**Kick-off: mini bicycle pump with frame mount**

Riders on road and mountain bikes want a hand pump that stays on the bicycle and gets them home after a puncture. We need a mini pump, sold complete with its mount. Plan for 100,000 a year.

**Use**
- It fits Presta stems (6 mm) and Schrader stems (7.7 mm) to ISO 4570. The rider must not swap, turn over or set anything.
- It takes a 1 litre road tyre from flat to 5 bar in at most 150 strokes, with no more than 200 N on the hand.
- Fastening it to the valve takes at most 40 N from a finger. It then stays on at 5 bar.
- A clumsy rider pushes 50 N sideways at the far end of the fully extended pump. Nothing may bend for good.
- It stays shut when carried loose in a bag.
- What seals on the valve wears. A rider must be able to renew it with a small screwdriver.

**Size and mounting**
- At most 260 mm long when closed.
- At most 160 g with mount and fixings.
- The mount bolts to the frame's two M5 bottle bosses, 64 mm apart. Everything stays within 40 mm of the boss faces, clear of the rider's legs.
- No rattling or working loose on rough tracks. The pump comes off without tools.

**Environment**
- Rain, mud, winter salt and sun, from -10 to 40 °C.

**Cost**
- Works cost at most €6 complete, for a shop price near €30.

**Shop and suppliers**
- We have press work, CNC milling and turning, injection and compression moulding, plastic and metal welding, tube work and an assembly line. Regular suppliers cover castings, forgings, extrusions, springs, seals, fasteners, plating, painting and anodising.

**Design reasoning**

**What 150 strokes and 200 N leave open**

A 1 litre tyre at 5 bar needs 5,000 cm³ of free air, so each stroke must deliver 33 cm³ on average. Hand force limits the bore. A 22 mm bore has 380 mm² and takes 190 N at 5 bar, which leaves only 10 N for friction. A 16 mm bore is easy to push. Even with a 170 mm stroke, about the most that 260 mm allows, it sweeps only 34 cm³. With 1 cm³ of dead volume it needs 158 strokes.

I choose a 19.2 mm bore and a 140 mm stroke. The area is 290 mm², the swept volume 40.5 cm³ and the air force at 5 bar 145 N. Against a valve left shut, 200 N on 290 mm² makes 6.9 bar, so I design the pressure parts for 6.9 bar and the hand load for 200 N.

**The barrel is the handle**

The usual layout has a rod with a handle at one end and the valve head on the barrel. Its length adds up to 140 stroke + 19 piston + 12 guide + 33 head + 60 handle = 264 mm, which is too long.

So I turn it round. The piston sits on a hollow tube fixed to the head, and the barrel slides over both. One hand holds grip and head, and the other pumps with the barrel. Closed, the barrel runs 40 mm into the grip, and the pump is 229.5 mm long.

The check valve goes in the piston. In the head it would add the tube's bore, 2.2 cm³, to the dead volume, and the count would rise to about 157 strokes. The piston's nose also enters the hollow end cap. I estimate 1 cm³ of dead volume, still to be measured.

**One ring as seal and inlet valve**

The piston's 16 x 2 O-ring floats by 0.8 mm in its groove. When the barrel is pulled, drag carries the ring to a notched front flange, and air passes under it. When the barrel is pushed, the ring lands on the plain rear flange and seals. This saves a separate inlet valve. The ring cannot be squeezed against the groove's floor, so it seals on the bore only by being 0.8 mm oversize.

**Fifty newtons at arm's length**

The far end of the extended pump is 317 mm from the mouth of the head's boss. The moment is 50 × 317 = 15.9 Nm. A 10 x 1 mm aluminium tube would see 273 MPa, right at the yield of 6061-T6 (about 275 MPa). With a 4 mm bore the section modulus is 96 mm³ and the stress 166 MPa.

The tube enters the head by 23 mm. Its thread lies deep inside and its plain part is bonded with epoxy at the mouth. If the boss carried the whole moment alone there, it would see about 67 MPa. The tube is weakest at its thread's root, 8 mm further in. If the bond took nothing off, it would see 50 × 325 / 63.4 = 256 MPa there, only 7% below yield. The bond's share must be worked out, and the thread moved deeper if it is small.

The barrel is drawn 6061-T6, 22 x 1.4 mm. The same tube in steel would add about 74 g and break the mass limit.

**Two ports, chosen by the valve**

One gasket for both stems would have to close from 7.7 to 6 mm. A hand-set selector is ruled out. I give each stem its own port, 13 mm apart, and let the valve choose. A light spring holds a small shuttle on the Schrader seat, so air goes to the Presta port. A Schrader core lifts the shuttle 0.8 mm by its pin, which opens that port and shuts the other.

**A cam that squeezes rubber**

A lever with a cam drives a plunger 2 mm onto both gaskets, which swell and grip the stem. I estimate 220 N on the plunger and 165 N of hold, both to be tested. Air at 5 bar pushes a Schrader stem off with 0.5 × 46.6 = 23 N.

The cam's rounded corner reaches √(3² + 1²) + 3 = 6.16 mm from the pivot and its second flat 6 mm, so the lever locks 0.16 mm past centre. The finger needs at most 220 × 3.2 / 44.5 = 16 N, plus about 6 N for cam friction.

The air duct crosses between cam and plunger, so a saddle straddles it and carries the push. Two small screws hold the port retainer. With them out, the gaskets can be changed.

**Keeping it shut and on the frame**

The guide bush at the barrel's mouth has a long nose with two lugs. A quarter turn puts them behind ledges in the grip and squeezes a rubber bumper, whose friction holds the lock. Prows on lugs and ledges steer them past each other, so the stroke is not cut short at other angles.

The clip has two cradles that wrap more than half of grip and barrel. They are moulded about 1 mm undersize, so they pinch, and a stretched rubber loop closes over the grip. The screw heads lie in a channel under the pump. Floor 2.8 mm, head 2.75 mm and a gap of about 1 mm put the grip's underside 6.5 mm above the bosses and the axis at 20 mm.

**Spending €6 at 100,000 a year**

The cost aim settles the head. Milled from aluminium, every pocket and bore would be cut on every piece. Moulded in PA6-GF30 with three side cores, it needs only tapping and reaming. That asks for draft, cored pockets and seal bores free of parting lines.

- Grip, retainer, lever, end cap and shuttle are also moulded in PA6-GF30. Guide bush, piston, plunger, seat plug and saddle are acetal, because they slide or seal. The clip is polypropylene.
- End cap and piston get turned sealing faces and threads; the shuttle's ring grooves are turned too.
- The barrel's bore is used as drawn. Its mouth is crimped onto the bush, which saves a second thread.
- Gaskets and strap are compression moulded in EPDM, which stands sun and weather. The check disc is cut from NBR sheet.
- The spring is coiled stainless wire. The pivot pin is cut from stainless wire and knurled.
- Bought: O-rings, a 2 mm ball, two ST2.2 tapping screws and two stainless M5 x 16 screws with a thread-locking coating.

**Order of assembly**

1. Press the ball into the plunger, put in shuttle and spring, and weld in the seat plug.
2. Spin-weld the grip to the head. Screw and bond in the tube with its rings.
3. Drop in the saddle, then fit lever and pin. Add plunger, gaskets and retainer from below.
4. Slide bumper and bush over the tube, then screw on the piston with its ring and disc.
5. Pass the barrel over the piston and crimp it to the bush while both are drawn out of the grip.
6. Screw in the end cap, test for leaks, lock, and fit clip and strap.

**Check against the brief**

| Target | Verdict |
|---|---|
| Both stems, nothing to set | Met by layout: one port each, self-selecting |
| 150 strokes to 5 bar | Met on paper: 5,000 / (40.5 − 2.5) = 132; dead volume to be measured |
| 200 N on the hand | 145 N from air; ring drag to be tested against the 55 N left |
| 40 N at the finger | About 22 N on paper; to be tested with the real rubber |
| Stays on at 5 bar | To be tested |
| 50 N sideways | Tube 166 MPa, below yield, but up to 256 MPa at its thread, still to be worked out; head and joints to be tested |
| Stays shut when loose | To be tested |
| Valve rubber renewable | Met: two cross-recess screws |
| 260 mm closed | Met: 229.5 mm |
| 160 g | Met: 140 g |
| M5 bosses at 64 mm | Met: slots 5.5 × 7.5 mm at 64 mm |
| Within 40 mm of the bosses | Met: about 36 mm, over the fitted strap |
| No rattle, off without tools | Comes off by hand; clip screws may work loose; rattle to be tested |
| Weather | To be tested; the clip's screws are stainless |
| €6 | Not costed, to be added up before release; moulded head, as-drawn bore and crimp serve it |

**Weak spots still open**

- The floating piston ring has no squeeze to make up for wear. The buyer must be asked how long it has to last.
- The lock lets go from about 35°, not only near 90°. That wide opening keeps the lugs out of the stroke. If the pump opens in a shaken bag, the ledges must be wider.
- At full stroke, piston and bush guide the barrel over only 18 mm, so it will feel loose there. If the sideways test marks either, the bush needs a longer guide.

**Clip screws and shut-valve pressure: two tests before release**

The clip's screws bear on bare polypropylene and can take only about 1 Nm. Salt reaches them first and would rust plated steel. So they are stainless with a thread-locking coating, at slightly more cost, and a shaking test must show that they hold at that torque. If creep slackens them, the clip's floor needs metal sleeves.

At 6.9 bar the pressure parts see little:

- The barrel's wall is thinnest at the cap's seal, 0.8 mm, and sees 0.69 × 10.2 / 0.8 = 9 MPa.
- The end cap is 1.5 mm thick under its key socket, over a hollow 9 mm across, and sees about 8 MPa.
- The piston bears on the tube's shoulder with 200 / 15 = 13 MPa.
- The retainer's screws share 220 N from the cam and 0.69 × 46.6 = 32 N from the air, about 3 MPa on their threads in the head.
- The seat plug's weld carries 36 N on 39 mm² and the grip's weld 200 N on 108 mm², about 1 and 2 MPa.

Acetal bears about 60 MPa and moist PA6-GF30 about 100, so no wall has to grow. How good the welds are, only a trial can tell: pumps must be proof-tested at 10 bar. The pump can't be released until it has passed both tests.

design.py (build123d, millimetres) builds the pieces and their assembly, and ends with product, the parts list, where each made piece names the folder of its shop programs. Its other words: bodies: what moves as one, the first standing still; joins: how the copies of a body hold; joints: a tree, each at 0 in the pose drawn; after: joints that move first; holds_by: the pair that keeps a setting, or hand, or load; stops: copies that meet at the end of a range; followers: pushed along until they touch; springs: their two ends; order: each copy with the way it comes from, and how far; show: about six seconds of the product at work; set: formed after fitting; beside: lies by the product; in_place: wound, tied or threaded where it sits; yearly: how many are made in a year; spec: the ratings, loads, sizes and flows of such a product; turn: leaves its place by turning. Part 1 of 2:

FILE: design.py
"""Mini bicycle pump with a twin-port lever head, strapped into its frame clip.

It lies on the clip: the axis runs along X from end cap to head, and the ports face -Y.
"""
from math import cos, radians, tan

from build123d import *


DRAFT, PLAY = 0.6, 0.3
TAPER = tan(radians(DRAFT))
AXIS_Z = 20  # pump axis over the clip's back
STROKE, TWIST, LEVER_SWING, BAR = 140, 90, 90, 6.9  # the pressure is what 200 N make against a shut valve
FINE, TUBE_PITCH, THREAD_PAST = 0.75, 1, 0.5  # thread pitches and spare length
CORD, GROOVE_W, JOINT_RING, JOINT_FLOOR, JOINT_BORE = 1.2, 1.6, 6, 6.3, 8.2  # small O-rings and their glands

# Barrel and end cap
BARREL_X, BARREL_D = 9.5, 22
BARREL_L, BORE, BARREL_THREAD = 159, 19.2, 20
CRIMP_L, CRIMP_SLOPE, CRIMP_DEPTH, RING_LEAD = 0.5, 3.8, 0.8, 1
CAP_D, CAP_BAND, BUTTON_D = 22.4, 3.8, 10
CAP_SPIGOT, CAP_SEAT, CAP_HOLLOW, CAP_KEY = 7.2, 20.4, 14, 5
CAP_RING, CAP_CORD, CAP_LAND, CAP_GROOVE, CAP_LEAD = 18, 1.5, 0.6, 2, 0.9
CAP_THREAD_X = CAP_LAND + CAP_GROOVE

# Piston with the check valve, from its rear face
PISTON_X, PISTON_D, PISTON_L, PISTON_NOSE, PISTON_THREAD = 23.5, 18.9, 18.7, 13.2, 8
REAR_FLANGE, RING_GROOVE, FRONT_FLANGE, RING_FLOOR = 2, 2.8, 1.5, 14.4
PISTON_RING, PISTON_CORD = 16, 2
RING_FLOAT = RING_GROOVE - PISTON_CORD
DISC_D, DISC_T, DISC_LIFT, AIRWAY = 5.6, 1, 0.8, 2.4

# Inner tube: a stub in the piston, a pilot and a thread deep in the head
TUBE_D, TUBE_BORE, TUBE_L, TUBE_THREAD_L = 10, 4, 176.3, 14.8
TUBE_STUB, TIP_D, TIP_L, CROSS_D, LAND = 15.4, 6, 4.4, 2.5, 0.8
PILOT_D, PILOT_L = JOINT_BORE - 0.1, 5.4
STUB_THREAD = (TIP_L - TUBE_STUB, -LAND - GROOVE_W)
DISC_SEAT = -TUBE_STUB - DISC_LIFT - DISC_T

# Guide bush, from the barrel's mouth
BUSH_SPIGOT, BUSH_FLANGE, GUIDE_D, GUIDE_L = 5, 20.6, 10.2, 6.8
NOSE_D, NOSE_BORE, NOSE_L = 17.8, 15.3, 24
LUG_R, LUG_T, LUG_W, LUG_PROW = 10, 3, 11, 4.8
BUMPER_CORD, BUMPER_GAP = 2, 1.7

# Grip, from its mouth
GRIP_X, GRIP_L, GRIP_D, FLARE_D, WAIST_D = 128.5, 68, 27, 29.4, 23
WAIST_FROM, WAIST_AT, WAIST_TO = 35, 47, 59.5
WINDOW_X, WINDOW_L, WINDOW_W = 61, 3, 14.5
PANEL_X, PANEL_PITCH, PANEL_L, PANEL_W, PANEL_SLANT = 18.5, 6.4, 4.5, 12.6, 14
CELL, CELL_PITCH = 1.8, 2.7
GRIP_BORE, LEDGE_W, LEDGE_TURN, LEDGE_PROW = 2 * LUG_R + 0.4, 7, 40, 8
GRIP_SEAT, WELD_BITE, WELD_L = 23, 0.3, 1.5  # shear joints on the head's spigot and the seat plug

# Head, from the point on the axis between the ports
HEAD_X, HEAD_L, HEAD_BACK, MOUTH_Y, PORT_X = 214, 31, -13, -22, 6.5
HEAD_W, HEAD_R = 18, 8
NECK_D, PIVOT_X, PIVOT_Y, PIN_D = 20.5, 1, 14.5, 3
SEAM = GRIP_X + GRIP_L - HEAD_X
SPIGOT = GRIP_X + WINDOW_X + WINDOW_L - HEAD_X
TUBE_END = PISTON_X + TUBE_L - HEAD_X
ZIGZAG_Y, ZIGZAG_DEPTH = -3.5, 0.7
BOSS_X, BOSS_D, PIN_HOLE = BARREL_X + BARREL_L + GUIDE_L + BUMPER_GAP - HEAD_X, 15, 2.97
HEAD_THREAD = (TUBE_END - TUBE_THREAD_L + 1, TUBE_END - PILOT_L + 0.1)
DUCT_Y, RIB_W, DECK_Y = 2.8, 4.4, 5.7  # air duct, the rib round it and the cam well's floor
FIXING_X, FIXING_Z, FIXING_D, FIXING_L, FIXING_HEAD = -0.3, 5.8, 2.2, 9.5, 3.8  # the retainer's screws

# Lever and the saddle under its cam
LEVER_L, LEVER_EDGE = 44.5, 1.2
LEVER_W, CAM_LOW, CAM_HIGH, CAM_R, CAM_FLAT, HEEL = 10.6, 4, 6, 3, 2.4, 4.6
SADDLE_X, SADDLE_L, SADDLE_W, SADDLE_T = 1.4, 6.8, 8.8, 2.2

# Ports
RIM_T = 1.7
PRESTA, SCHRADER = 6, 7.7  # valve stems to ISO 4570
PRESTA_D, SCHRADER_D, GASKET_L, THROAT, WELL_FLOOR, CUP_T = 10, 11, 9, 4.5, 0.3, 1.1
GASKET_Y = MOUTH_Y + WELL_FLOOR
RAM_Y = GASKET_Y + GASKET_L - 0.2  # the gaskets press lightly even when unlocked

# Plunger and port selector
WEB_Y, WEB_W, PLUNGER_Y, DOME_Y = -9.2, 6.7, -2.6, 0.3
NIPPLE_X, NIPPLE_BORE, SEAL_RING, SEAL_Y = 9.8, 6, 4, 0.8
GALLERY_Y, GALLERY_D, BALL_D = -4.4, 1.8, 2
PLUG_T, PLUG_L, SEAT_D, CHAMBER_D = 1, 3.4, 3.3, 6.4
SHUTTLE_RING, SHUTTLE_CORD, SHUTTLE_T, SHUTTLE_NECK, SHUTTLE_LIFT = 2.5, 1, 0.9, 1.2, 0.8
SHUTTLE_FLOOR, SHUTTLE_GROOVE = SHUTTLE_RING + 0.1, 0.8
SHUTTLE_Y = RAM_Y + PLUG_L + SHUTTLE_CORD - 0.1
PRESTA_SEAT = SHUTTLE_Y + SHUTTLE_T + SHUTTLE_LIFT + SHUTTLE_CORD - 0.2
PIN_Y = GASKET_Y + THROAT + 0.2  # the lifted pin stays clear of a Schrader core until the lever is raised
SPRING_D, SPRING_WIRE, SPRING_COILS, SPRING_FREE = 2, 0.2, 4, 4
SPRING_Y, SPRING_TOP = SHUTTLE_Y + SHUTTLE_T + SHUTTLE_NECK, GALLERY_Y + GALLERY_D / 2

# Clip and strap
CRADLE_X, CRADLE_PITCH, CRADLE_W, CLIP_T, CRADLE_TIP = 146, 66, 21, 2.8, 22
CRADLES = ((0, GRIP_D, 1), (-CRADLE_PITCH, BARREL_D, -1))  # place, what it holds, the way it widens
PINCH = 0.02  # each arm is moulded closer than it sits, by this share of what it holds
HOOKS = ((1, 10), (-1, 6))  # side, width
HOOK_X, HOOK_REACH, HOOK_Z = -0.5, 21.6, 3
BOSS_PITCH, SCREW_HOLE, CHANNEL_W = 64, 5.5, 11  # M5 bottle bosses
STRAP_D, STRAP_BITE = 2.3, 0.7


def turned(*outline, on=Plane.XY, mode=Mode.ADD):
    """Revolves an outline of (place, diameter) points about the X axis of a plane."""
    with BuildSketch(on) as half:
        Polygon(*[(x, d / 2) for x, d in outline])
    revolve(half.sketch, Axis(on.origin, on.x_dir), mode=mode)


def upright(x):
    """The plane whose X axis runs along the ports at x."""
    return Plane((x, 0, 0), x_dir=(0, 1, 0), z_dir=(0, 0, 1))


def across(y, x=0):
    """The plane square to the ports at y; it faces the mouth."""
    return Plane((x, y, 0), x_dir=(1, 0, 0), z_dir=(0, -1, 0))


def slanted(length, width):
    """Corners of a parallelogram in the grip's grid."""
    lean = width / 2 * tan(radians(PANEL_SLANT))
    return [(u * length / 2 - v * lean, v * width / 2) for u, v in ((-1, -1), (1, -1), (1, 1), (-1, 1))]


def crimped(d):
    """A round of diameter d that eight jaws have closed in at the barrel's mouth."""
    with BuildPart() as form:
        for x, flats in ((-BARREL_L, d + 0.1), (-CRIMP_L - CRIMP_SLOPE, d + 0.1), (-CRIMP_L, d - 2 * CRIMP_DEPTH), (0, d - 2 * CRIMP_DEPTH)):
            with BuildSketch(Plane.YZ.offset(x)):
                RegularPolygon(flats / 2, 8, major_radius=False, rotation=22.5)
        loft(ruled=True)
        turned((-BARREL_L, 0), (-BARREL_L, d), (0, d), (0, 0), mode=Mode.INTERSECT)
    return form.part


def make_barrel(crimp=True):
    with BuildPart() as barrel:
        if crimp:  # onto the guide bush
            with Locations((BARREL_L, 0)):
                add(crimped(BARREL_D))
                add(crimped(BORE), mode=Mode.SUBTRACT)
        else:  # until then it has a lead-in for the piston ring
            turned((0, BORE), (0, BARREL_D), (BARREL_L, BARREL_D), (BARREL_L, BORE + RING_LEAD), (BARREL_L - RING_LEAD, BORE))
        # Lead-in, seal seat and thread for the cap
        turned((0, 0), (0, CAP_SEAT + 0.8), (CAP_LEAD, CAP_SEAT), (CAP_THREAD_X, CAP_SEAT), (CAP_THREAD_X + 0.3, BARREL_THREAD),
               (CAP_SPIGOT + THREAD_PAST, BARREL_THREAD), (CAP_SPIGOT + THREAD_PAST, 0), mode=Mode.SUBTRACT)
    return barrel.part


def make_end_cap():
    """It is tightened on its shoulder; the nylon then swells and locks the thread."""
    with BuildPart() as cap:
        with BuildSketch():
            with BuildLine():
                button = RadiusArc((-BARREL_X, 0), (-8.3, BUTTON_D / 2), 12)
                step = Line(button @ 1, (-7.8, BUTTON_D / 2))
                dome = RadiusArc(step @ 1, (-CAP_BAND - 0.4, CAP_D / 2 - 0.4), 13)
                Polyline(dome @ 1, (-CAP_BAND, CAP_D / 2 - 0.4), (-CAP_BAND, CAP_D / 2), (0, CAP_D / 2), (0, 0), button @ 0)
            make_face()
        revolve(axis=Axis.X)
        # Hollow threaded spigot with its seal groove, and a socket for a hex key
        turned((0, 0), (0, BARREL_THREAD), (CAP_LAND, BARREL_THREAD), (CAP_LAND, CAP_RING), (CAP_THREAD_X, CAP_RING),
               (CAP_THREAD_X, BARREL_THREAD), (CAP_SPIGOT - 0.5, BARREL_THREAD), (CAP_SPIGOT, BARREL_THREAD - 1), (CAP_SPIGOT, 0))
        turned((-5.3, 0), (-5.3, 9), (-3, CAP_HOLLOW), (CAP_SPIGOT, CAP_HOLLOW + 0.4), (CAP_SPIGOT, 0), mode=Mode.SUBTRACT)
        with BuildSketch(Plane.YZ.offset(-BARREL_X)):
            RegularPolygon(CAP_KEY / 2 + 0.05, 6, major_radius=False)
        extrude(amount=2.7, mode=Mode.SUBTRACT)
    return cap.part


def make_inner_tube():
    """The stub's thread is cut 0.05 full, which locks the piston on it."""
    start, end = STUB_THREAD
    with BuildPart() as tube:
        turned((-TUBE_STUB, TUBE_BORE), (-TUBE_STUB, TIP_D), (start, TIP_D), (start + 1, PISTON_THREAD), (0, PISTON_THREAD), (0, TUBE_D),
               (TUBE_L - PILOT_L - 1, TUBE_D), (TUBE_L - PILOT_L, PILOT_D), (TUBE_L, PILOT_D), (TUBE_L, TUBE_BORE))
        for x in (end, TUBE_L - LAND - GROOVE_W):
            turned((x, JOINT_FLOOR), (x, TUBE_D), (x + GROOVE_W, TUBE_D), (x + GROOVE_W, JOINT_FLOOR), mode=Mode.SUBTRACT)
        # Lets the air in behind the lifted disc, and takes the pin that screws the tube into the head
        with Locations((TIP_L / 2 - TUBE_STUB, 0)):
            Hole(CROSS_D / 2)
    return tube.part


def make_piston(stock=0, hole=PISTON_THREAD):
    """Its ring touches only the barrel, clear of the groove's floor, and seals on the rear flange."""
    rear, front, rim = -REAR_FLANGE - stock, -REAR_FLANGE - RING_GROOVE, PISTON_D + 2 * stock
    face, (start, end), core = front - FRONT_FLANGE, STUB_THREAD, PISTON_THREAD - TUBE_PITCH
    with BuildPart() as piston:
        turned((0, 0), (0, rim), (rear, rim), (rear, RING_FLOOR), (front, RING_FLOOR), (front, rim), (face, rim),
               (face, PISTON_NOSE + 0.3), (2.2 - PISTON_L, PISTON_NOSE), (-PISTON_L, 8.6), (-PISTON_L, 0))
        # Lead-in, seal bore, thread, and the check disc's pocket and seat
        turned((0, 0), (0, JOINT_BORE + 0.8), (-LAND, JOINT_BORE), (end, JOINT_BORE), (end - 0.3, hole), (start - 1.5, hole), (start - 2, core),
               (DISC_SEAT, core), (DISC_SEAT, AIRWAY), (-PISTON_L, AIRWAY), (-PISTON_L, 0), mode=Mode.SUBTRACT)
        # Inlet notches in the front flange; they also take a pin spanner
        with BuildSketch(Plane.YZ.offset(face)):
            with PolarLocations(RING_FLOOR / 2 + 0.1, 2):
                Rectangle(4, 4, align=(Align.MIN, Align.CENTER))
        extrude(amount=FRONT_FLANGE, mode=Mode.SUBTRACT)
    return piston.part


def bush_room():
    """The guide bore with two grooves that let the air in, and the hollows at its ends."""
    with BuildPart() as room:
        turned((-BUSH_SPIGOT, 0), (-BUSH_SPIGOT, 13.2), (-0.5, 13), (-0.5, GUIDE_D), (GUIDE_L, GUIDE_D),
               (GUIDE_L, NOSE_BORE), (NOSE_L, NOSE_BORE + 0.3), (NOSE_L, 0))
        with BuildSketch(Plane.YZ.offset(-0.5)):
            SlotOverall(14.2, 1.6)
        extrude(amount=GUIDE_L + 0.5, taper=-DRAFT)
    return room.part


def make_guide_bush():
    left, right = -WINDOW_W / 2, LUG_W - WINDOW_W / 2
    with BuildPart() as bush:
        # Lock lugs; their prows steer them past the grip's ledges
        with BuildSketch() as lug:
            Polygon((NOSE_L - LUG_T, left), (NOSE_L, left), (NOSE_L + LUG_PROW, -2.3), (NOSE_L, right), (NOSE_L - LUG_T, right))
        extrude(amount=LUG_R + 1)
        extrude(lug.sketch.rotate(Axis.X, 180), amount=LUG_R + 1)
        turned((0, NOSE_BORE + 1), (0, 2 * LUG_R), (NOSE_L + LUG_PROW - 0.3, 2 * LUG_R), (NOSE_L + LUG_PROW - 0.3, NOSE_D),
               (NOSE_L, NOSE_D - 0.2), (NOSE_L, NOSE_BORE + 1), mode=Mode.INTERSECT)
        # Flange and nose, and a spigot with eight flats for the barrel's crimp
        turned((0, 0), (0, BUSH_FLANGE), (1.2, BUSH_FLANGE), (2, NOSE_D), (NOSE_L, NOSE_D), (NOSE_L, 0))
        with BuildPart():
            add(crimped(BORE))
            turned((-BUSH_SPIGOT, 0), (-BUSH_SPIGOT, BORE - 0.7), (0.3 - BUSH_SPIGOT, BORE - 0.1), (0, BORE - 0.1), (0, 0), mode=Mode.INTERSECT)
        add(bush_room(), mode=Mode.SUBTRACT)
    return bush.part


def grip_room():
    """The inside of the grip: barrel socket, waist, and the seat for the head."""
    end = WINDOW_X + WINDOW_L
    with BuildPart() as room:
        turned((0, 0), (0, 25.4), (7, BARREL_D + 1.2), (40.1, BARREL_D + 0.5), (42.8, GRIP_BORE + 0.3), (WINDOW_X - 1, GRIP_BORE),
               (end, GRIP_BORE), (end, GRIP_SEAT), (GRIP_L - 0.5, GRIP_SEAT), (GRIP_L, GRIP_SEAT + 1), (GRIP_L, 0))
    return room.part


def grip_ledges():
    """Two narrow ledges, each with a prow, a ramp into the lock, and a stop beside its window."""
    half, end = LEDGE_W / 2, WINDOW_X + WINDOW_L
    with BuildPart() as ledges:
        for turn in (LEDGE_TURN, LEDGE_TURN + 180):
            with BuildSketch(Plane.XY.rotated((turn, 0, 0))):
                Polygon((WINDOW_X - 1.6 - LEDGE_PROW, 0), (WINDOW_X - 1.6, -half), (end, -half), (end, half - 2.3),
                        (WINDOW_X, half - 2.3), (WINDOW_X - 0.7, half), (WINDOW_X - 1.6, half))
            extrude(amount=WAIST_D / 2)
        turned((WAIST_AT, NOSE_D + 0.7), (WAIST_AT, GRIP_BORE + 1), (end, GRIP_BORE + 1), (end, NOSE_D + 0.4), (WINDOW_X - 1, NOSE_D + 0.4),
               mode=Mode.INTERSECT)
    return ledges.part


def make_grip():
    r, lean = GRIP_D / 2, tan(radians(PANEL_SLANT))
    panels = [(PANEL_X + k * PANEL_PITCH, 0) for k in (-1, 0, 1)]
    cells = [((column - row * lean) * CELL_PITCH, row * CELL_PITCH) for column in (-0.5, 0.5) for row in range(-2, 3)]
    with BuildPart() as grip:
        with BuildSketch():
            with BuildLine():
                lip = Polyline((0, 0), (0, FLARE_D / 2 - 0.4), (0.4, FLARE_D / 2), (2.6, FLARE_D / 2))
                flare = RadiusArc(lip @ 1, (7, r), -12)
                Line(flare @ 1, (WAIST_FROM, r))
                ThreePointArc((WAIST_FROM, r), (WAIST_AT, WAIST_D / 2), (WAIST_TO, r))
                Polyline((WAIST_TO, r), (GRIP_L - 0.2, r), (GRIP_L, r - 0.2), (GRIP_L, 0), (0, 0))
            make_face()
        revolve(axis=Axis.X)
        # Six facets that run out into the waist
        with BuildPart(mode=Mode.PRIVATE) as facet:
            with BuildSketch(Plane.XZ):
                Polygon((20, r + 0.1), (42, r - 1.1), (42, r + 1), (20, r + 1))
            extrude(amount=6, both=True)
        with Locations(*[Rot(X=60 * k) for k in range(6)]):
            add(facet.part, mode=Mode.SUBTRACT)
        # Three sunken panels a side, each an open grid
        with BuildPart(mode=Mode.SUBTRACT):
            with BuildSketch():
                with Locations(*panels):
                    Polygon(*slanted(PANEL_L, PANEL_W))
            extrude(amount=r + 1, both=True)
            Cylinder(r - 0.7, 2 * GRIP_L, rotation=(0, 90, 90), mode=Mode.SUBTRACT)
        with BuildSketch():
            with Locations(*panels), Locations(*cells):
                Polygon(*slanted(CELL, CELL))
        extrude(amount=r, both=True, mode=Mode.SUBTRACT)
        add(grip_room(), mode=Mode.SUBTRACT)
        add(grip_ledges())
        # Lock windows, each with its index notch
        with BuildSketch():
            with Locations((WINDOW_X, 0)):
                Rectangle(WINDOW_L, WINDOW_W, align=(Align.MIN, Align.CENTER))
            with Locations((WINDOW_X + 0.7, 0)):
                Circle(1.2)
        extrude(amount=r + 1, both=True, mode=Mode.SUBTRACT)
        # Raised arrow: the way to unlock
        with BuildPart():
            with BuildSketch():
                with Locations((GRIP_L - 1.8, 0)):
                    Polygon((-0.5, -1.8), (-0.5, -6.5), (-1.1, -6.5), (0, -9), (1.1, -6.5), (0.5, -6.5), (0.5, -1.8))
            extrude(amount=r + 1)
            turned((0, GRIP_D - 1), (0, GRIP_D + 0.7), (GRIP_L, GRIP_D + 0.7), (GRIP_L, GRIP_D - 1), mode=Mode.INTERSECT)
    return grip.part


def head_column(inset=0):
    """The upright body of the head, or what lies inset under its skin."""
    with BuildPart() as column:
        with BuildSketch(across(MOUTH_Y, (HEAD_L / 2 + HEAD_BACK) / 2)):
            RectangleRounded(HEAD_L / 2 - HEAD_BACK - 2 * inset, HEAD_W - 2 * inset, HEAD_R - inset)
        extrude(amount=2 * MOUTH_Y)
    return column.part


def plunger_room():
    """A figure of eight between the screws' bosses, the bore for the plunger's nipple, and the screws' pilot holes."""
    roof, step = PLUNGER_Y + PLAY, SEAL_Y + CORD / 2 + 0.1
    with BuildPart() as room:
        for x, d, top in ((PORT_X, SCHRADER_D + 2 * CUP_T, roof), (-PORT_X, PRESTA_D + 2 * CUP_T, WEB_Y), (-PORT_X, PRESTA_D + 0.2, DOME_Y + PLAY)):
            with BuildSketch(across(top, x)):
                Circle(d / 2)
            extrude(amount=top - MOUTH_Y, taper=-DRAFT)
        with BuildSketch(across(roof)):
            Rectangle(2 * PORT_X, WEB_W + 0.5)
        extrude(amount=roof - MOUTH_Y, taper=-DRAFT)
        with BuildSketch(across(roof, SADDLE_X - SADDLE_L / 2)):
            Rectangle(3, WEB_W + 0.5, align=(Align.MAX, Align.CENTER))
        extrude(amount=PLUNGER_Y - DOME_Y)
        # Pockets beside the duct's rib and the nipple's bore keep the walls even
        with BuildSketch(across(DECK_Y - 1.6)):
            with Locations((-PORT_X - 1, 0)), GridLocations(0, RIB_W + 3.4, 1, 2):
                SlotOverall(6.8, 3.2)
            with Locations((PORT_X + 0.7, 0)), GridLocations(0, 10.2, 1, 2):
                Circle(1)
        extrude(amount=DECK_Y - 1.6 - MOUTH_Y, taper=-DRAFT)
        # The duct opens above the step, so the seal never crosses it
        turned((roof, 0), (roof, NIPPLE_BORE + 0.6), (roof + 0.6, NIPPLE_BORE), (step, NIPPLE_BORE), (step, SEAL_RING + 1),
               (DECK_Y - 1.1, SEAL_RING + 0.9), (DECK_Y - 1.1, 0), on=upright(NIPPLE_X))
        with BuildSketch(across(MOUTH_Y, FIXING_X)):
            with GridLocations(0, 2 * FIXING_Z, 1, 2):
                Circle(0.44 * FIXING_D)
        extrude(amount=FIXING_L, dir=(0, 1, 0), taper=DRAFT)
    return room.part

def lever_room():
    half, slot, floor = LEVER_W / 2 + 0.2, (SADDLE_W - RIB_W) / 2 + 0.2, PLUNGER_Y - 2.6
    with BuildPart() as room:
        # Cam well, less the wall on which the raised lever's heel stops
        with BuildSketch(across(DECK_Y, PIVOT_X - 0.4)):
            RectangleRounded(22.8, 2 * half, 3)
        extrude(amount=18, dir=(0, 1, 0), taper=-DRAFT)
        with BuildSketch(across(PIVOT_Y - HEEL, PIVOT_X + 6)):
            Rectangle(2.4, HEAD_W)
        extrude(amount=PIVOT_Y - HEEL - DECK_Y, taper=-DRAFT, mode=Mode.SUBTRACT)
        # Slots for the saddle's legs, each side of the duct's rib
        with BuildSketch(across(floor, SADDLE_X)):
            with GridLocations(0, RIB_W + slot, 1, 2):
                Rectangle(SADDLE_L + PLAY, slot - 0.1)
        extrude(amount=DECK_Y - floor, dir=(0, 1, 0), taper=-DRAFT)
        # Gap in the rear wall, on whose floor the folded lever lies
        with BuildSketch(Plane.YZ):
            Polygon((PIVOT_Y, -half), (PIVOT_Y + 8, -half - 8 * TAPER), (PIVOT_Y + 8, half + 8 * TAPER), (PIVOT_Y, half))
        extrude(amount=HEAD_BACK - 1)
    return room.part

def neck_room(thread_d):
    """The tube's socket: plain where the bending is greatest, then the thread, the seal bore and a floor to stop on."""
    (start, end), core = HEAD_THREAD, TUBE_D - TUBE_PITCH
    with BuildPart() as room:
        turned((BOSS_X, 0), (BOSS_X, TUBE_D + 0.8), (BOSS_X + 0.5, TUBE_D + 0.35), (start - 0.5, TUBE_D + 0.2), (start, thread_d),
               (end, thread_d), (end + 0.5, core), (TUBE_END - 3.5, core), (TUBE_END - 2.7, JOINT_BORE), (TUBE_END, JOINT_BORE), (TUBE_END, 0))
        # A groove in the floor leads to the duct, which runs over the Presta port to the nipple's bore
        with BuildSketch(Plane.YZ.offset(TUBE_END)):
            SlotCenterPoint((DUCT_Y / 2, 0), (0, 0), AIRWAY)
        extrude(amount=1.2)
        turned((TUBE_END, 0), (TUBE_END, AIRWAY - 0.1), (NIPPLE_X, AIRWAY - 0.5), (NIPPLE_X, 0), on=Plane((0, DUCT_Y, 0)))
    return room.part


def collar_room():
    """The ring-shaped room in which the lugs' prows turn."""
    floor = SPIGOT + LUG_PROW + PLAY
    with BuildPart() as room:
        turned((SPIGOT, NOSE_D - 0.8), (floor + 1.3, NOSE_D - 0.6), (floor + 1.3, NOSE_D + 0.8), (floor, GRIP_BORE),
               (SPIGOT, GRIP_BORE + 0.2))
    return room.part


def make_head(thread_d=TUBE_D, pin_hole=PIN_HOLE):
    front = HEAD_L / 2
    with BuildPart() as head:
        add(head_column())
        # Arched top
        with BuildSketch(Plane.XY.offset(-HEAD_W)):
            with BuildLine():
                top = Spline((-14, 19.2), (-8, 19.8), (1.5, 21.3), (9, 19.8), (16, 16.2))
                Polyline(top @ 1, (16, 25), (-14, 25), top @ 0)
            make_face()
        extrude(amount=2 * HEAD_W, mode=Mode.SUBTRACT)
        fillet(head.faces().sort_by(Axis.Y)[-1].edges(), 1.2)
        # Longer foot round the ports
        for y, back in ((MOUTH_Y, -front), (-12.5, -front), (-8, HEAD_BACK)):
            with BuildSketch(across(y, (back + PORT_X) / 2)):
                RectangleRounded(PORT_X - back, HEAD_W, HEAD_R)
        loft(ruled=True)
        # Collar and round-ended neck
        with BuildSketch():
            with BuildLine():
                collar = Polyline((SEAM, 0), (SEAM, GRIP_D / 2), (-15.2, GRIP_D / 2), (-13.6, NECK_D / 2), (-9.5, NECK_D / 2))
                end = RadiusArc(collar @ 1, (NECK_D / 2 - 9.5, 0), NECK_D / 2)
                Line(end @ 1, collar @ 0)
            make_face()
        revolve(axis=Axis.X)
        # Boss for the tube, a step on which the bush's nose bottoms, and the grip's spigot with its weld band
        turned((BOSS_X, 0), (BOSS_X, BOSS_D - 0.3), (SPIGOT, BOSS_D), (SPIGOT + PLAY, BOSS_D + 0.5), (SPIGOT + PLAY, GRIP_SEAT - 0.1),
               (SEAM - WELD_L - 0.2, GRIP_SEAT - 0.1), (SEAM - WELD_L, GRIP_SEAT + WELD_BITE), (SEAM, GRIP_SEAT + WELD_BITE), (SEAM, 0))
        # Zigzag groove and two notches, which run round the nose
        with BuildPart(mode=Mode.SUBTRACT):
            with BuildSketch(Plane((0, ZIGZAG_Y, 0))) as zigzag:
                Polygon((10.2, 0), (11.6, 0), (11.6, 6.1), (1.2, 10), (16, 15.8), (16, 17.4), (-2.8, 10), (10.2, 5.1))
                fillet(zigzag.vertices().sort_by(Axis.X)[1], 0.6)
                fillet(zigzag.vertices().sort_by(Axis.X)[0], 1.8)
                Polygon((12.4, 8.3), (16, 6.3), (16, 10.3))
                mirror(about=Plane.XZ)
            extrude(amount=HEAD_W, both=True)
            add(head_column(ZIGZAG_DEPTH), mode=Mode.SUBTRACT)
        for side in (1, -1):
            # Sunken ring round the pin
            with Locations(Plane((PIVOT_X, PIVOT_Y, side * (HEAD_W / 2 - 0.35)), z_dir=(0, 0, side))):
                Cone(4, 4.7, 0.7, mode=Mode.SUBTRACT)
                Cone(2.4, 2.1, 0.7)
            # Raised outline of the valve that each port takes
            with BuildSketch(Plane((0, MOUTH_Y + 0.4, side * HEAD_W / 2))):
                for x, steps in ((-PORT_X, ((1.8, 2.4), (0.8, 4))), (PORT_X, ((2, 2), (1.5, 3.6)))):
                    with Locations((x, 0)):
                        for size in steps:
                            Rectangle(*size, align=(Align.CENTER, Align.MIN))
            extrude(amount=side * 0.35)
        add([plunger_room(), lever_room(), collar_room(), neck_room(thread_d)], mode=Mode.SUBTRACT)
        with Locations((PIVOT_X, PIVOT_Y)):
            Hole(pin_hole / 2)
    return head.part


LEVER_BACK = [(-LEVER_L, 9.3), (-32, 6.8), (-18, 5.1), (-9, 5.3), (0, 6.6), (HEEL, 6.6)]  # from the pivot
LEVER_BELLY = [(-15, 0), (-23, 0.5), (-36, 2.8), (0.1 - LEVER_L, 5.8)]


def make_lever():
    with BuildPart() as lever:
        with BuildSketch() as outline:
            with BuildLine():
                back, belly = Spline(*LEVER_BACK), Spline(*LEVER_BELLY)
                # Heel that stops on the head, and cam with a flat for each position
                Polyline(back @ 1, (HEEL, CAM_FLAT + 1), (CAM_HIGH, CAM_FLAT), (CAM_HIGH, -CAM_LOW), (-3, -CAM_LOW), (-4.5, 0), belly @ 0)
                Line(belly @ 1, back @ 0)
            make_face()
            fillet(outline.vertices().group_by(Axis.Y)[0].sort_by(Axis.X)[-1], CAM_R)
        extrude(amount=LEVER_W, both=True)
        with BuildSketch(Plane.YZ):
            Trapezoid(LEVER_W + 20 * TAPER, 20, 90 - DRAFT, rotation=90)
        extrude(amount=LEVER_L + 1, both=True, mode=Mode.INTERSECT)
        fillet(lever.edges().sort_by(SortBy.LENGTH)[-2:], LEVER_EDGE)
        # Hollow underside
        with BuildPart(mode=Mode.SUBTRACT):
            with BuildSketch(across(8, -22)):
                RectangleRounded(34, 5.6, 1)
            extrude(amount=9, taper=-1)
            with BuildSketch():
                with BuildLine():
                    roof = Spline(*[(x, y - 2.4) for x, y in LEVER_BACK])
                    Polyline(roof @ 1, (CAM_HIGH, 12), (-LEVER_L, 12), roof @ 0)
                make_face()
            extrude(amount=LEVER_W, both=True, mode=Mode.SUBTRACT)
        Hole(PIN_D / 2 + 0.1)
    return lever.part


def make_saddle():
    """Carries the cam's push past the head's air duct to the plunger; its origin is on the cam's face."""
    high = PIVOT_Y - CAM_LOW - PLUNGER_Y
    with BuildPart() as saddle:
        with BuildSketch(across(0)):
            Rectangle(SADDLE_L, SADDLE_W)
        extrude(amount=high, taper=DRAFT)
        with BuildSketch(across(-SADDLE_T)):
            Rectangle(SADDLE_L + 1, RIB_W + 0.2)
        extrude(amount=high, taper=-DRAFT, mode=Mode.SUBTRACT)
    return saddle.part


def port_room():
    """The hollow for a Presta valve's tip; the seat plug's bore, the shuttle's chamber and the Presta seat above it."""
    mouth, step = RAM_Y + PLUG_T, RAM_Y + PLUG_L - 0.2
    with BuildPart() as room:
        turned((RAM_Y, 0), (RAM_Y, 5.8), (DOME_Y - 1.2, 5.5), (DOME_Y - 1.2, 0), on=upright(-PORT_X))
        turned((mouth, 0), (mouth, JOINT_BORE + 0.6), (mouth + 0.5, JOINT_BORE), (step, JOINT_BORE), (step, CHAMBER_D + 0.1),
               (PRESTA_SEAT, CHAMBER_D), (PRESTA_SEAT, SEAT_D), (SPRING_TOP, SEAT_D), (SPRING_TOP, 0), on=upright(PORT_X))
        turned((WEB_Y, 0), (WEB_Y, 2.5), (PRESTA_SEAT - 0.3, 2.4), (PRESTA_SEAT - 0.3, 0), on=upright(-0.25))  # keeps the web's walls even
    return room.part


def gallery_room():
    """Leads from the Presta seat to the Presta port; a pressed ball shuts its open end."""
    with BuildPart() as room:
        turned((-HEAD_L / 2, 0), (-HEAD_L / 2, BALL_D - 0.1), (-PORT_X, BALL_D - 0.1), (-PORT_X, GALLERY_D), (PORT_X, GALLERY_D - 0.2),
               (PORT_X, 0), on=Plane((0, GALLERY_Y, 0)))
    return room.part


def make_plunger():
    shoulder, top = SEAL_Y - CORD / 2, DECK_Y - 1.8
    with BuildPart() as plunger:
        # Presta ram, selector housing and the web between them
        for x, d, low, high in ((-PORT_X, PRESTA_D, RAM_Y, DOME_Y), (PORT_X, SCHRADER_D, RAM_Y + PLUG_T, PLUNGER_Y)):
            turned((low, 0), (low, d - 0.3), (WEB_Y, d - 0.2), (high, d - 0.4), (high, 0), on=upright(x))
        with BuildSketch(across(WEB_Y)):
            Rectangle(2 * PORT_X, WEB_W)
        extrude(amount=PLUNGER_Y - WEB_Y, dir=(0, 1, 0), taper=DRAFT)
        # Nipple that feeds the chamber; its seal lies on a shoulder, so no parting line crosses it
        turned((WEB_Y, 0), (WEB_Y, NIPPLE_BORE), (shoulder, NIPPLE_BORE - 0.2), (shoulder, SEAL_RING + 0.1), (top - 0.6, SEAL_RING),
               (top, SEAL_RING - 0.6), (top, 0), on=upright(NIPPLE_X))
        turned((SHUTTLE_Y, 0), (SHUTTLE_Y, GALLERY_D - 0.1), (top, GALLERY_D + 0.2), (top, 0), on=upright(NIPPLE_X), mode=Mode.SUBTRACT)
        add([port_room(), gallery_room()], mode=Mode.SUBTRACT)
    return plunger.part


def make_seat_plug():
    """The Schrader ram, with a weld band, a pilot and the Schrader seat on its spigot."""
    band = PLUG_T + WELD_L
    pilot = band + 0.4
    with BuildPart() as plug:
        turned((0, SEAT_D + 0.1), (0, SCHRADER_D - 0.3), (PLUG_T, SCHRADER_D - 0.3), (PLUG_T, JOINT_BORE + WELD_BITE),
               (band, JOINT_BORE + WELD_BITE), (band + 0.1, PILOT_D), (pilot, PILOT_D), (pilot, JOINT_FLOOR), (PLUG_L, JOINT_FLOOR),
               (PLUG_L, SEAT_D))
    return plug.part


def make_shuttle(grooves=True):
    """Its spring shuts the Schrader seat. A Schrader valve lifts it by the pin, which shuts the Presta seat instead."""
    neck, top = SEAT_D - 0.2, SHUTTLE_T + SHUTTLE_NECK
    stop, tip = SPRING_TOP - SHUTTLE_LIFT - SHUTTLE_Y, PIN_Y - SHUTTLE_LIFT - SHUTTLE_Y
    with BuildPart() as shuttle:
        turned((tip, 0), (tip, neck - 0.2), (0, neck), (0, CHAMBER_D - 1.2), (SHUTTLE_T, CHAMBER_D - 1.2), (SHUTTLE_T, neck),
               (top - 0.3, neck), (top, SPRING_D + 0.2), (top, SPRING_D - 0.6), (stop, SPRING_D - 0.7), (stop, 0))
        if grooves:  # they hold the rings against the flange
            for x in (-SHUTTLE_GROOVE, SHUTTLE_T):
                turned((x, SHUTTLE_FLOOR), (x, SEAT_D), (x + SHUTTLE_GROOVE, SEAT_D), (x + SHUTTLE_GROOVE, SHUTTLE_FLOOR), mode=Mode.SUBTRACT)
        # Two flats let the air past the pin
        with BuildSketch(Plane.XZ):
            Polygon((tip, 0.75), (0.1 - SHUTTLE_GROOVE, 0.85), (0.1 - SHUTTLE_GROOVE, neck), (tip, neck))
            mirror(about=Plane.XZ)
        extrude(amount=neck, both=True, mode=Mode.SUBTRACT)
    return shuttle.part


def make_shuttle_spring():
    with BuildPart() as spring:
        with BuildSketch():
            Circle(SPRING_D / 2)
            Circle(SPRING_D / 2 - SPRING_WIRE, mode=Mode.SUBTRACT)
        extrude(amount=SPRING_TOP - SPRING_Y)
    return spring.part


def make_retainer():
    high = RAM_Y + 1.2 - MOUTH_Y
    ports = ((-PORT_X, PRESTA, PRESTA_D), (PORT_X, SCHRADER, SCHRADER_D))
    with BuildPart() as retainer:
        with BuildSketch(across(0)):
            RectangleRounded(HEAD_L, HEAD_W, HEAD_R)
        extrude(amount=RIM_T)
        chamfer(retainer.faces().sort_by(Axis.Y)[0].edges(), 1.2)
        # Twin cup for the gaskets, and holes for two countersunk screws
        with BuildSketch(across(0)):
            Rectangle(2 * PORT_X, WEB_W)
        extrude(amount=high, dir=(0, 1, 0), taper=DRAFT)
        for x, stem, d in ports:
            turned((0, 0), (0, d + 2 * CUP_T + 0.1), (high, d + 2 * CUP_T - 0.1), (high, 0), on=upright(x))
        for x, stem, d in ports:
            turned((WELL_FLOOR, 0), (WELL_FLOOR, d + 0.05), (high, d + 0.25), (high, 0), on=upright(x), mode=Mode.SUBTRACT)
            with Locations(across(-RIM_T, x)):
                CounterSinkHole(stem / 2 + 0.3, stem / 2 + 0.9, depth=3, counter_sink_angle=90)
        with Locations(across(-RIM_T, FIXING_X)), GridLocations(0, 2 * FIXING_Z, 1, 2):
            CounterSinkHole(FIXING_D / 2 + 0.1, FIXING_HEAD / 2, depth=RIM_T, counter_sink_angle=90)
    return retainer.part


def make_gasket(stem, throat, d, top):
    """It hugs the stem even when unlocked. Squeezed, its cone swells until it fills the well, and its foot grips the stem."""
    with BuildPart() as gasket:
        turned((0, stem + 0.6), (0.6, stem - 0.2), (THROAT, stem - 0.2), (THROAT + 0.5, throat), (GASKET_L, throat),
               (GASKET_L, top), (2, d), (0, d))
    return gasket.part


def make_presta_gasket():
    return make_gasket(PRESTA, 5.4, PRESTA_D, 8.2)


def make_schrader_gasket():
    return make_gasket(SCHRADER, 6.2, SCHRADER_D, 9)


def make_check_disc():
    with BuildPart() as disc:
        with BuildSketch():
            Circle(DISC_D / 2)
        extrude(amount=DISC_T)
    return disc.part


def foot(high):
    """Corners of the clip's drafted foot."""
    half = CHANNEL_W / 2 + CLIP_T
    return [(-half, -AXIS_Z), (half, -AXIS_Z), (half + high * TAPER, high - AXIS_Z), (-half - high * TAPER, high - AXIS_Z)]


def cradle_room(x, d, outward):
    with BuildPart() as room:
        with BuildSketch(Plane.YZ.offset(x - outward * CRADLE_W / 2)):
            with Locations((0, -PINCH * d)):
                Circle(d / 2 - PINCH * d)
            Rectangle(CHANNEL_W, AXIS_Z - CLIP_T, align=(Align.CENTER, Align.MAX))
        extrude(amount=CRADLE_W, dir=(outward, 0, 0), taper=-DRAFT)
    return room.part


def between_cradles():
    with BuildPart() as room:
        for floor, width in ((CLIP_T, CHANNEL_W), (2 * CLIP_T, 2 * HOOK_REACH)):
            with BuildSketch(Plane((-CRADLE_PITCH / 2, 0, floor - AXIS_Z))):
                Rectangle(CRADLE_PITCH - CRADLE_W + 2 * floor * TAPER, width)
            extrude(amount=GRIP_D, taper=-DRAFT)
    return room.part


def make_clip():
    """As moulded, before the pump springs its arms open. Its origin is on the pump's axis, in the middle of the grip's cradle."""
    with BuildPart() as clip:
        # Channel that joins the cradles and takes the screw heads
        with BuildSketch(Plane.YZ):
            Polygon(*foot(2 * CLIP_T))
        extrude(amount=-CRADLE_PITCH)
        for x, d, outward in CRADLES:
            with BuildSketch(Plane.YZ.offset(x - CRADLE_W / 2)):
                with BuildLine(mode=Mode.PRIVATE):
                    arms = CenterArc((0, -PINCH * d), (d + CLIP_T) / 2 - PINCH * d, 180 - CRADLE_TIP, 180 + 2 * CRADLE_TIP)
                SlotArc(arms, CLIP_T + 0.1)
                Polygon(*foot(AXIS_Z - d / 2 + CLIP_T))
            extrude(amount=CRADLE_W)
            add(cradle_room(x, d, outward), mode=Mode.SUBTRACT)
        add(between_cradles(), mode=Mode.SUBTRACT)
        # Rib before the grip's lip: with the flare, it locates the pump lengthwise
        with BuildSketch(Plane((GRIP_X - CRADLE_X - CLIP_T / 2 - 0.2, 0, CLIP_T / 2 - AXIS_Z))):
            Rectangle(CLIP_T, CHANNEL_W + CLIP_T)
        extrude(amount=AXIS_Z - BARREL_D / 2 - CLIP_T / 2 - 0.6, taper=DRAFT)
        with BuildSketch(Plane((-CRADLE_PITCH / 2, 0, -AXIS_Z))):
            with GridLocations(BOSS_PITCH, 0, 2, 1):
                SlotOverall(SCREW_HOLE + 2, SCREW_HOLE)
        extrude(amount=CLIP_T, mode=Mode.SUBTRACT)
        # Strap hooks, open towards the back
        root, lip = GRIP_D / 2 + 0.8, HOOK_REACH - 2.2
        for side, width in HOOKS:
            with BuildSketch(Plane.YZ.offset(HOOK_X)) as hook:
                corners = ((root, HOOK_Z), (lip, HOOK_Z), (lip, -1), (HOOK_REACH, -1), (HOOK_REACH, HOOK_Z + 2.2), (root, HOOK_Z + 2.2))
                Polygon(*[(side * y, z) for y, z in corners])
                fillet(hook.vertices().sort_by_distance((side * HOOK_REACH, HOOK_Z + 2.2))[0], 2.4)
            extrude(amount=width / 2, both=True)
    return clip.part


# The strap's run over one side (y, z, bend radius): crown of the grip, cradle tip, throat of the hook
STRAP_SLOPE = 36
STRAP_R = (GRIP_D + STRAP_D) / 2 - STRAP_BITE
STRAP_CROWN = STRAP_R / cos(radians(STRAP_SLOPE))
STRAP_RUN = [(0, STRAP_CROWN, STRAP_R),
             (15.2, STRAP_CROWN - 15.2 * tan(radians(STRAP_SLOPE)), 2),
             (16.3, HOOK_Z + STRAP_BITE - STRAP_D / 2, 1.3)]


def make_strap():
    """As moulded, about the clip's origin: shorter than its way round grip and hooks, which stretch it."""
    # It is moulded as a saddle rather than flat
    crown, tip, throat = STRAP_RUN
    run = [throat, tip, crown, (-tip[0], *tip[1:]), (-throat[0], *throat[1:])]
    wide, narrow = [(width + STRAP_D) / 2 - STRAP_BITE / 2 for _, width in HOOKS]
    left = (HOOK_X - wide, HOOK_X - wide, -5.4, HOOK_X - narrow, HOOK_X - narrow)
    right = (HOOK_X + narrow, HOOK_X + narrow + 0.5, 6.5, HOOK_X + wide, HOOK_X + wide)
    legs = [*zip(left, run), *zip(right, run[::-1])]
    with BuildPart() as strap:
        with BuildLine() as loop:
            FilletPolyline(*[(x, y, z) for x, (y, z, _) in legs], radius=[r for _, (_, _, r) in legs], close=True)
        for stretch in loop.edges():
            with BuildSketch(Plane(stretch @ 0, z_dir=stretch % 0)):
                Circle(STRAP_D / 2)
            sweep(path=stretch)
        # Ribbed pull tab
        slope = Plane((0, 0, STRAP_CROWN)).rotated((STRAP_SLOPE, 0, 0))
        with BuildSketch(slope):
            with BuildLine():
                FilletPolyline((-4.8, -10.5), (-6.2, -14.7), (-16.4, -20.5), (-16.4, -26.4), (-4.4, -22.6),
                               radius=[0.1, 3, 2, 2, 0.8], close=True)
            make_face()
        extrude(amount=0.9, both=True)
        with BuildSketch(slope):
            with Locations(*[(-12.2 + 1.45 * k, -22.6 + 0.6 * k) for k in range(4)]):
                SlotOverall(3.6, 0.8, rotation=90)
        extrude(amount=1.3)
    return strap.part


def make_o_ring(bore, cord):
    with BuildPart() as ring:
        Torus((bore + cord) / 2, cord / 2)
    return ring.part


def make_ball():
    with BuildPart() as ball:
        Sphere(BALL_D / 2)
    return ball.part


def make_retainer_screw():
    with BuildPart() as screw:
        sunk = (FIXING_HEAD - FIXING_D) / 2
        turned((0, 0), (0, FIXING_HEAD), (sunk, FIXING_D), (FIXING_L - 1.6, FIXING_D), (FIXING_L, 0.6), (FIXING_L, 0),
               on=Plane((0, 0, 0), x_dir=(0, 0, -1), z_dir=(0, 1, 0)))
        with BuildSketch():
            Rectangle(1.9, 0.5)
            Rectangle(0.5, 1.9)
        extrude(amount=-0.9, mode=Mode.SUBTRACT)
    return screw.part


def make_pivot_pin():
    # Its upper end is knurled and bites into the cheek
    with BuildPart() as pin:
        Cylinder(PIN_D / 2, HEAD_W, align=(Align.CENTER, Align.CENTER, Align.MIN))
        chamfer(pin.edges().filter_by(GeomType.CIRCLE), 0.3)
    return pin.part


def make_screw():
    with BuildPart() as screw:
        with BuildSketch(Plane.XZ):
            with BuildLine():
                shank = Polyline((1.9, 2.75), (0, 2.75), (0, -16), (1.9, -16), (2.5, -15.4), (2.5, 0), (4.75, 0), (4.75, 0.4))
                RadiusArc(shank @ 0, shank @ 1, 6)
            make_face()
        revolve()
        with BuildSketch(Plane.XY.offset(2.75)):
            RegularPolygon(1.5, 6, major_radius=False)
        extrude(amount=-2, mode=Mode.SUBTRACT)
    return screw.part


def at(x, y=0, z=0):
    """A point measured from the pump's axis."""
    return (x, y, AXIS_Z + z)


MOUTH_X, SELECTOR_X = BARREL_X + BARREL_L, HEAD_X + PORT_X
ALONG_X, ALONG_Y, UPRIGHT = (0, 90, 0), (90, 0, 0), (0, 0, 90)

if __name__ == "__main__":
    joint_ring, shuttle_ring = make_o_ring(JOINT_RING, CORD), make_o_ring(SHUTTLE_RING, SHUTTLE_CORD)
    screw, fixing = make_screw(), make_retainer_screw()
    joint_places = [Location(at(PISTON_X + x - LAND - GROOVE_W / 2), ALONG_X) for x in (0, TUBE_L)]
    shuttle_places = (SHUTTLE_Y - SHUTTLE_CORD / 2, SHUTTLE_Y + SHUTTLE_T + SHUTTLE_CORD / 2)
    screw_places = (((115, -32.5), -22), ((127, -35), 2))
    assembly = Compound(children=[
        Location(at(HEAD_X)) * make_head(),  # Head-1
        Location(at(GRIP_X)) * make_grip(),  # Grip-1
        Location(at(BARREL_X)) * make_barrel(),  # Barrel-1
        Location(at(BARREL_X)) * make_end_cap(),  # End cap-1
        Location(at(BARREL_X + CAP_LAND + CAP_GROOVE / 2), ALONG_X) * make_o_ring(CAP_RING, CAP_CORD),  # Cap O-ring-1
        Location(at(MOUTH_X)) * make_guide_bush(),  # Guide bush-1
        Location(at(HEAD_X + BOSS_X - BUMPER_GAP / 2), ALONG_X) * make_o_ring(TUBE_D, BUMPER_CORD),  # Bumper-1
        Location(at(PISTON_X)) * make_inner_tube(),  # Inner tube-1
        Location(at(PISTON_X)) * make_piston(),  # Piston-1
        Location(at(PISTON_X - REAR_FLANGE - PISTON_CORD / 2), ALONG_X) * make_o_ring(PISTON_RING, PISTON_CORD),  # Piston O-ring-1
        *[place * joint_ring for place in joint_places],  # Joint O-ring
        Location(at(PISTON_X + DISC_SEAT), ALONG_X) * make_check_disc(),  # Check disc-1
        Location(at(HEAD_X)) * make_plunger(),  # Plunger-1
        Location(at(HEAD_X + NIPPLE_X, SEAL_Y), ALONG_Y) * make_o_ring(SEAL_RING, CORD),  # Plunger seal-1
        Location(at(HEAD_X - PORT_X - PRESTA_D / 2 + 1.2, GALLERY_Y)) * make_ball(),  # Gallery ball-1
        Location(at(SELECTOR_X, RAM_Y), UPRIGHT) * make_seat_plug(),  # Seat plug-1
        Location(at(SELECTOR_X, SHUTTLE_Y), UPRIGHT) * make_shuttle(),  # Shuttle-1
        *[Location(at(SELECTOR_X, y), ALONG_Y) * shuttle_ring for y in shuttle_places],  # Shuttle O-ring
        Location(at(SELECTOR_X, SPRING_TOP), ALONG_Y) * make_shuttle_spring(),  # Shuttle spring-1
        Location(at(HEAD_X + SADDLE_X, PIVOT_Y - CAM_LOW)) * make_saddle(),  # Saddle-1
        Location(at(HEAD_X - PORT_X, GASKET_Y), UPRIGHT) * make_presta_gasket(),  # Presta gasket-1
        Location(at(SELECTOR_X, GASKET_Y), UPRIGHT) * make_schrader_gasket(),  # Schrader gasket-1
        *[Location(at(HEAD_X + FIXING_X, MOUTH_Y - RIM_T, z), ALONG_Y) * fixing for z in (FIXING_Z, -FIXING_Z)],  # Retainer screw
        Location(at(HEAD_X, MOUTH_Y)) * make_retainer(),  # Retainer-1
        Location(at(HEAD_X + PIVOT_X, PIVOT_Y)) * make_lever(),  # Lever-1
        Location(at(HEAD_X + PIVOT_X, PIVOT_Y, -HEAD_W / 2)) * make_pivot_pin(),  # Pivot pin-1
        Location(at(CRADLE_X)) * make_clip(),  # Clip-1
        Location(at(CRADLE_X)) * make_strap(),  # Strap-1
        *[Location((x, y, 4.75), (0, 0, turn)) * Rot(X=-82) * screw for (x, y), turn in screw_places],  # Screw
    ])


def thread(male, d, pitch, start, end):
    return {"male": male, "d": d, "pitch": pitch, "from": [start, 0, 0], "to": [end, 0, 0]}


def made(folder, material, finish, *threads):
    return {"folder": folder, "material": material, "finish": finish, "threads": list(threads)}


def put(copies, way, travel):
    return {"put": copies, "from": way, "travel": travel}


X, Y, Z, BACK, DOWN = [1, 0, 0], [0, 1, 0], [0, 0, 1], [-1, 0, 0], [0, -1, 0]
ALUMINIUM, STAINLESS, NYLON, ACETAL, EPDM = "aluminium 6061-T6", "stainless steel 304", "PA6-GF30", "acetal (POM)", "rubber EPDM"
BLACK, NATURAL, RUBBER = "#2b2b2d plastic", "#e8e6df plastic", "black rubber"
PUMPING = {"lock": LEVER_SWING, "squeeze": CAM_HIGH - CAM_LOW, "check": DISC_LIFT}

product = {
    "name": "Mini bicycle pump with twin-port lever head and frame clip",
    "yearly": 100000,
    "pieces": {
        "Head": made("head", NYLON, BLACK, thread(False, TUBE_D, TUBE_PITCH, *HEAD_THREAD)),
        "Grip": made("grip", NYLON, BLACK),
        "Barrel": made("barrel", ALUMINIUM, "black anodised", thread(False, BARREL_THREAD, FINE, CAP_THREAD_X, CAP_SPIGOT + THREAD_PAST))
        | {"set": True},
        "End cap": made("end_cap", NYLON, BLACK, thread(True, BARREL_THREAD, FINE, CAP_THREAD_X, CAP_SPIGOT)),
        "Guide bush": made("guide_bush", ACETAL, BLACK),
        "Inner tube": made("inner_tube", ALUMINIUM, "aluminium", thread(True, PISTON_THREAD, TUBE_PITCH, *STUB_THREAD),
                           thread(True, TUBE_D, TUBE_PITCH, TUBE_L - TUBE_THREAD_L, TUBE_L - PILOT_L)),
        "Piston": made("piston", ACETAL, NATURAL, thread(False, PISTON_THREAD, TUBE_PITCH, STUB_THREAD[0] - 1.5, STUB_THREAD[1])),
        "Check disc": made("check_disc", "rubber NBR", RUBBER),
        "Plunger": made("plunger", ACETAL, NATURAL),
        "Seat plug": made("seat_plug", ACETAL, NATURAL),
        "Shuttle": made("shuttle", NYLON, BLACK),
        "Shuttle spring": made("shuttle_spring", STAINLESS, "stainless steel"),
        "Saddle": made("saddle", ACETAL, BLACK),
        "Presta gasket": made("presta_gasket", EPDM, RUBBER),
        "Schrader gasket": made("schrader_gasket", EPDM, RUBBER),
        "Retainer": made("retainer", NYLON, BLACK),
        "Lever": made("lever", NYLON, BLACK),
        "Clip": made("clip", "PP", BLACK),
        "Strap": made("strap", EPDM, RUBBER),
        "Pivot pin": made("pivot_pin", STAINLESS, "stainless steel"),
        "Cap O-ring": {"bought": "ORING 18x1.5", "material": "rubber NBR"},
        "Piston O-ring": {"bought": "ORING 16x2", "material": "rubber NBR"},
        "Joint O-ring": {"bought": "ORING 6x1.2", "material": "rubber NBR"},
        "Plunger seal": {"bought": "ORING 4x1.2", "material": "rubber NBR"},
        "Shuttle O-ring": {"bought": "ORING 2.5x1", "material": "rubber NBR"},
        "Bumper": {"bought": "ORING 10x2", "material": "rubber NBR"},
        "Gallery ball": {"bought": "BALL 2", "material": STAINLESS, "finish": "stainless steel"},
        "Retainer screw": {"bought": "countersunk tapping screw ISO 7050 ST2.2 x 9.5", "material": STAINLESS, "finish": "stainless steel",
                           "grams": 0.2, "threads": [{"male": True, "d": FIXING_D, "pitch": -0.8, "from": [0, 0, -0.8], "to": [0, 0, -FIXING_L]}]},
        "Screw": {"bought": "ISO7380 M5x16", "material": STAINLESS, "finish": "stainless steel"},  # with a thread-locking coating
    },
    "bodies": {
        "frame": ["Head-1"],
        "barrel": ["Barrel-1", "End cap-1", "Cap O-ring-1", "Guide bush-1"],
        "ring": ["Piston O-ring-1"],
        "disc": ["Check disc-1"],
        "lever": ["Lever-1"],
        "plunger": ["Plunger-1", "Saddle-1", "Seat plug-1", "Plunger seal-1", "Gallery ball-1"],
        "shuttle": ["Shuttle-1", "Shuttle O-ring-1", "Shuttle O-ring-2"],
    },
    "joins": [
        ["Pivot pin-1", "Head-1", "press"],
        ["Gallery ball-1", "Plunger-1", "press"],
        ["Barrel-1", "Guide bush-1", "crimp"],
        ["Inner tube-1", "Head-1", "glue"],  # epoxy fills the whole socket; the thread carries the pull
        ["Grip-1", "Head-1", "weld"],  # spin-welded shear joint: the spigot's band melts into the seat
        ["Seat plug-1", "Plunger-1", "weld"],  # ultrasonic shear joint, which also seals the shuttle's chamber
        ["Clip-1", "Grip-1", "snap"],
        ["Clip-1", "Barrel-1", "snap"],  # on the bicycle; the barrel moves only once the pump is out of its clip
    ],
    "joints": [
        # Once its lugs are past the ledges the barrel turns all round; the range is that of the lock
        {"name": "pump", "type": "turn-slide", "on": "frame", "moves": "barrel", "at": at(MOUTH_X), "axis": BACK,
         "range": {"slide": [0, STROKE], "turn": [0, TWIST]}, "after": {"pump.turn": TWIST}, "holds_by": ["Bumper-1", "Guide bush-1"]},
        {"name": "lock", "type": "hinge", "on": "frame", "moves": "lever", "at": at(HEAD_X + PIVOT_X, PIVOT_Y), "axis": [0, 0, -1],
         "range": [0, LEVER_SWING], "holds_by": ["Lever-1", "Saddle-1"]},
        {"name": "squeeze", "type": "slide", "on": "frame", "moves": "plunger", "at": at(HEAD_X + PIVOT_X), "axis": DOWN,
         "range": [0, CAM_HIGH - CAM_LOW + 0.2]},
        # The barrel's drag moves the ring, and then the air seats it
        {"name": "inlet", "type": "slide", "on": "frame", "moves": "ring", "at": at(PISTON_X - REAR_FLANGE), "axis": BACK,
         "range": [0, RING_FLOAT], "holds_by": "load"},
        {"name": "check", "type": "slide", "on": "frame", "moves": "disc", "at": at(PISTON_X + DISC_SEAT), "axis": X,
         "range": [0, DISC_LIFT], "holds_by": "load"},
        # A Schrader valve lifts it as the head is pushed on
        {"name": "shuttle", "type": "slide", "on": "plunger", "moves": "shuttle", "at": at(SELECTOR_X, SHUTTLE_Y), "axis": Y,
         "range": [0, SHUTTLE_LIFT], "holds_by": "load"},
    ],
    "followers": [{"joint": "squeeze", "between": ["Saddle-1", "Lever-1"], "toward": -1}],
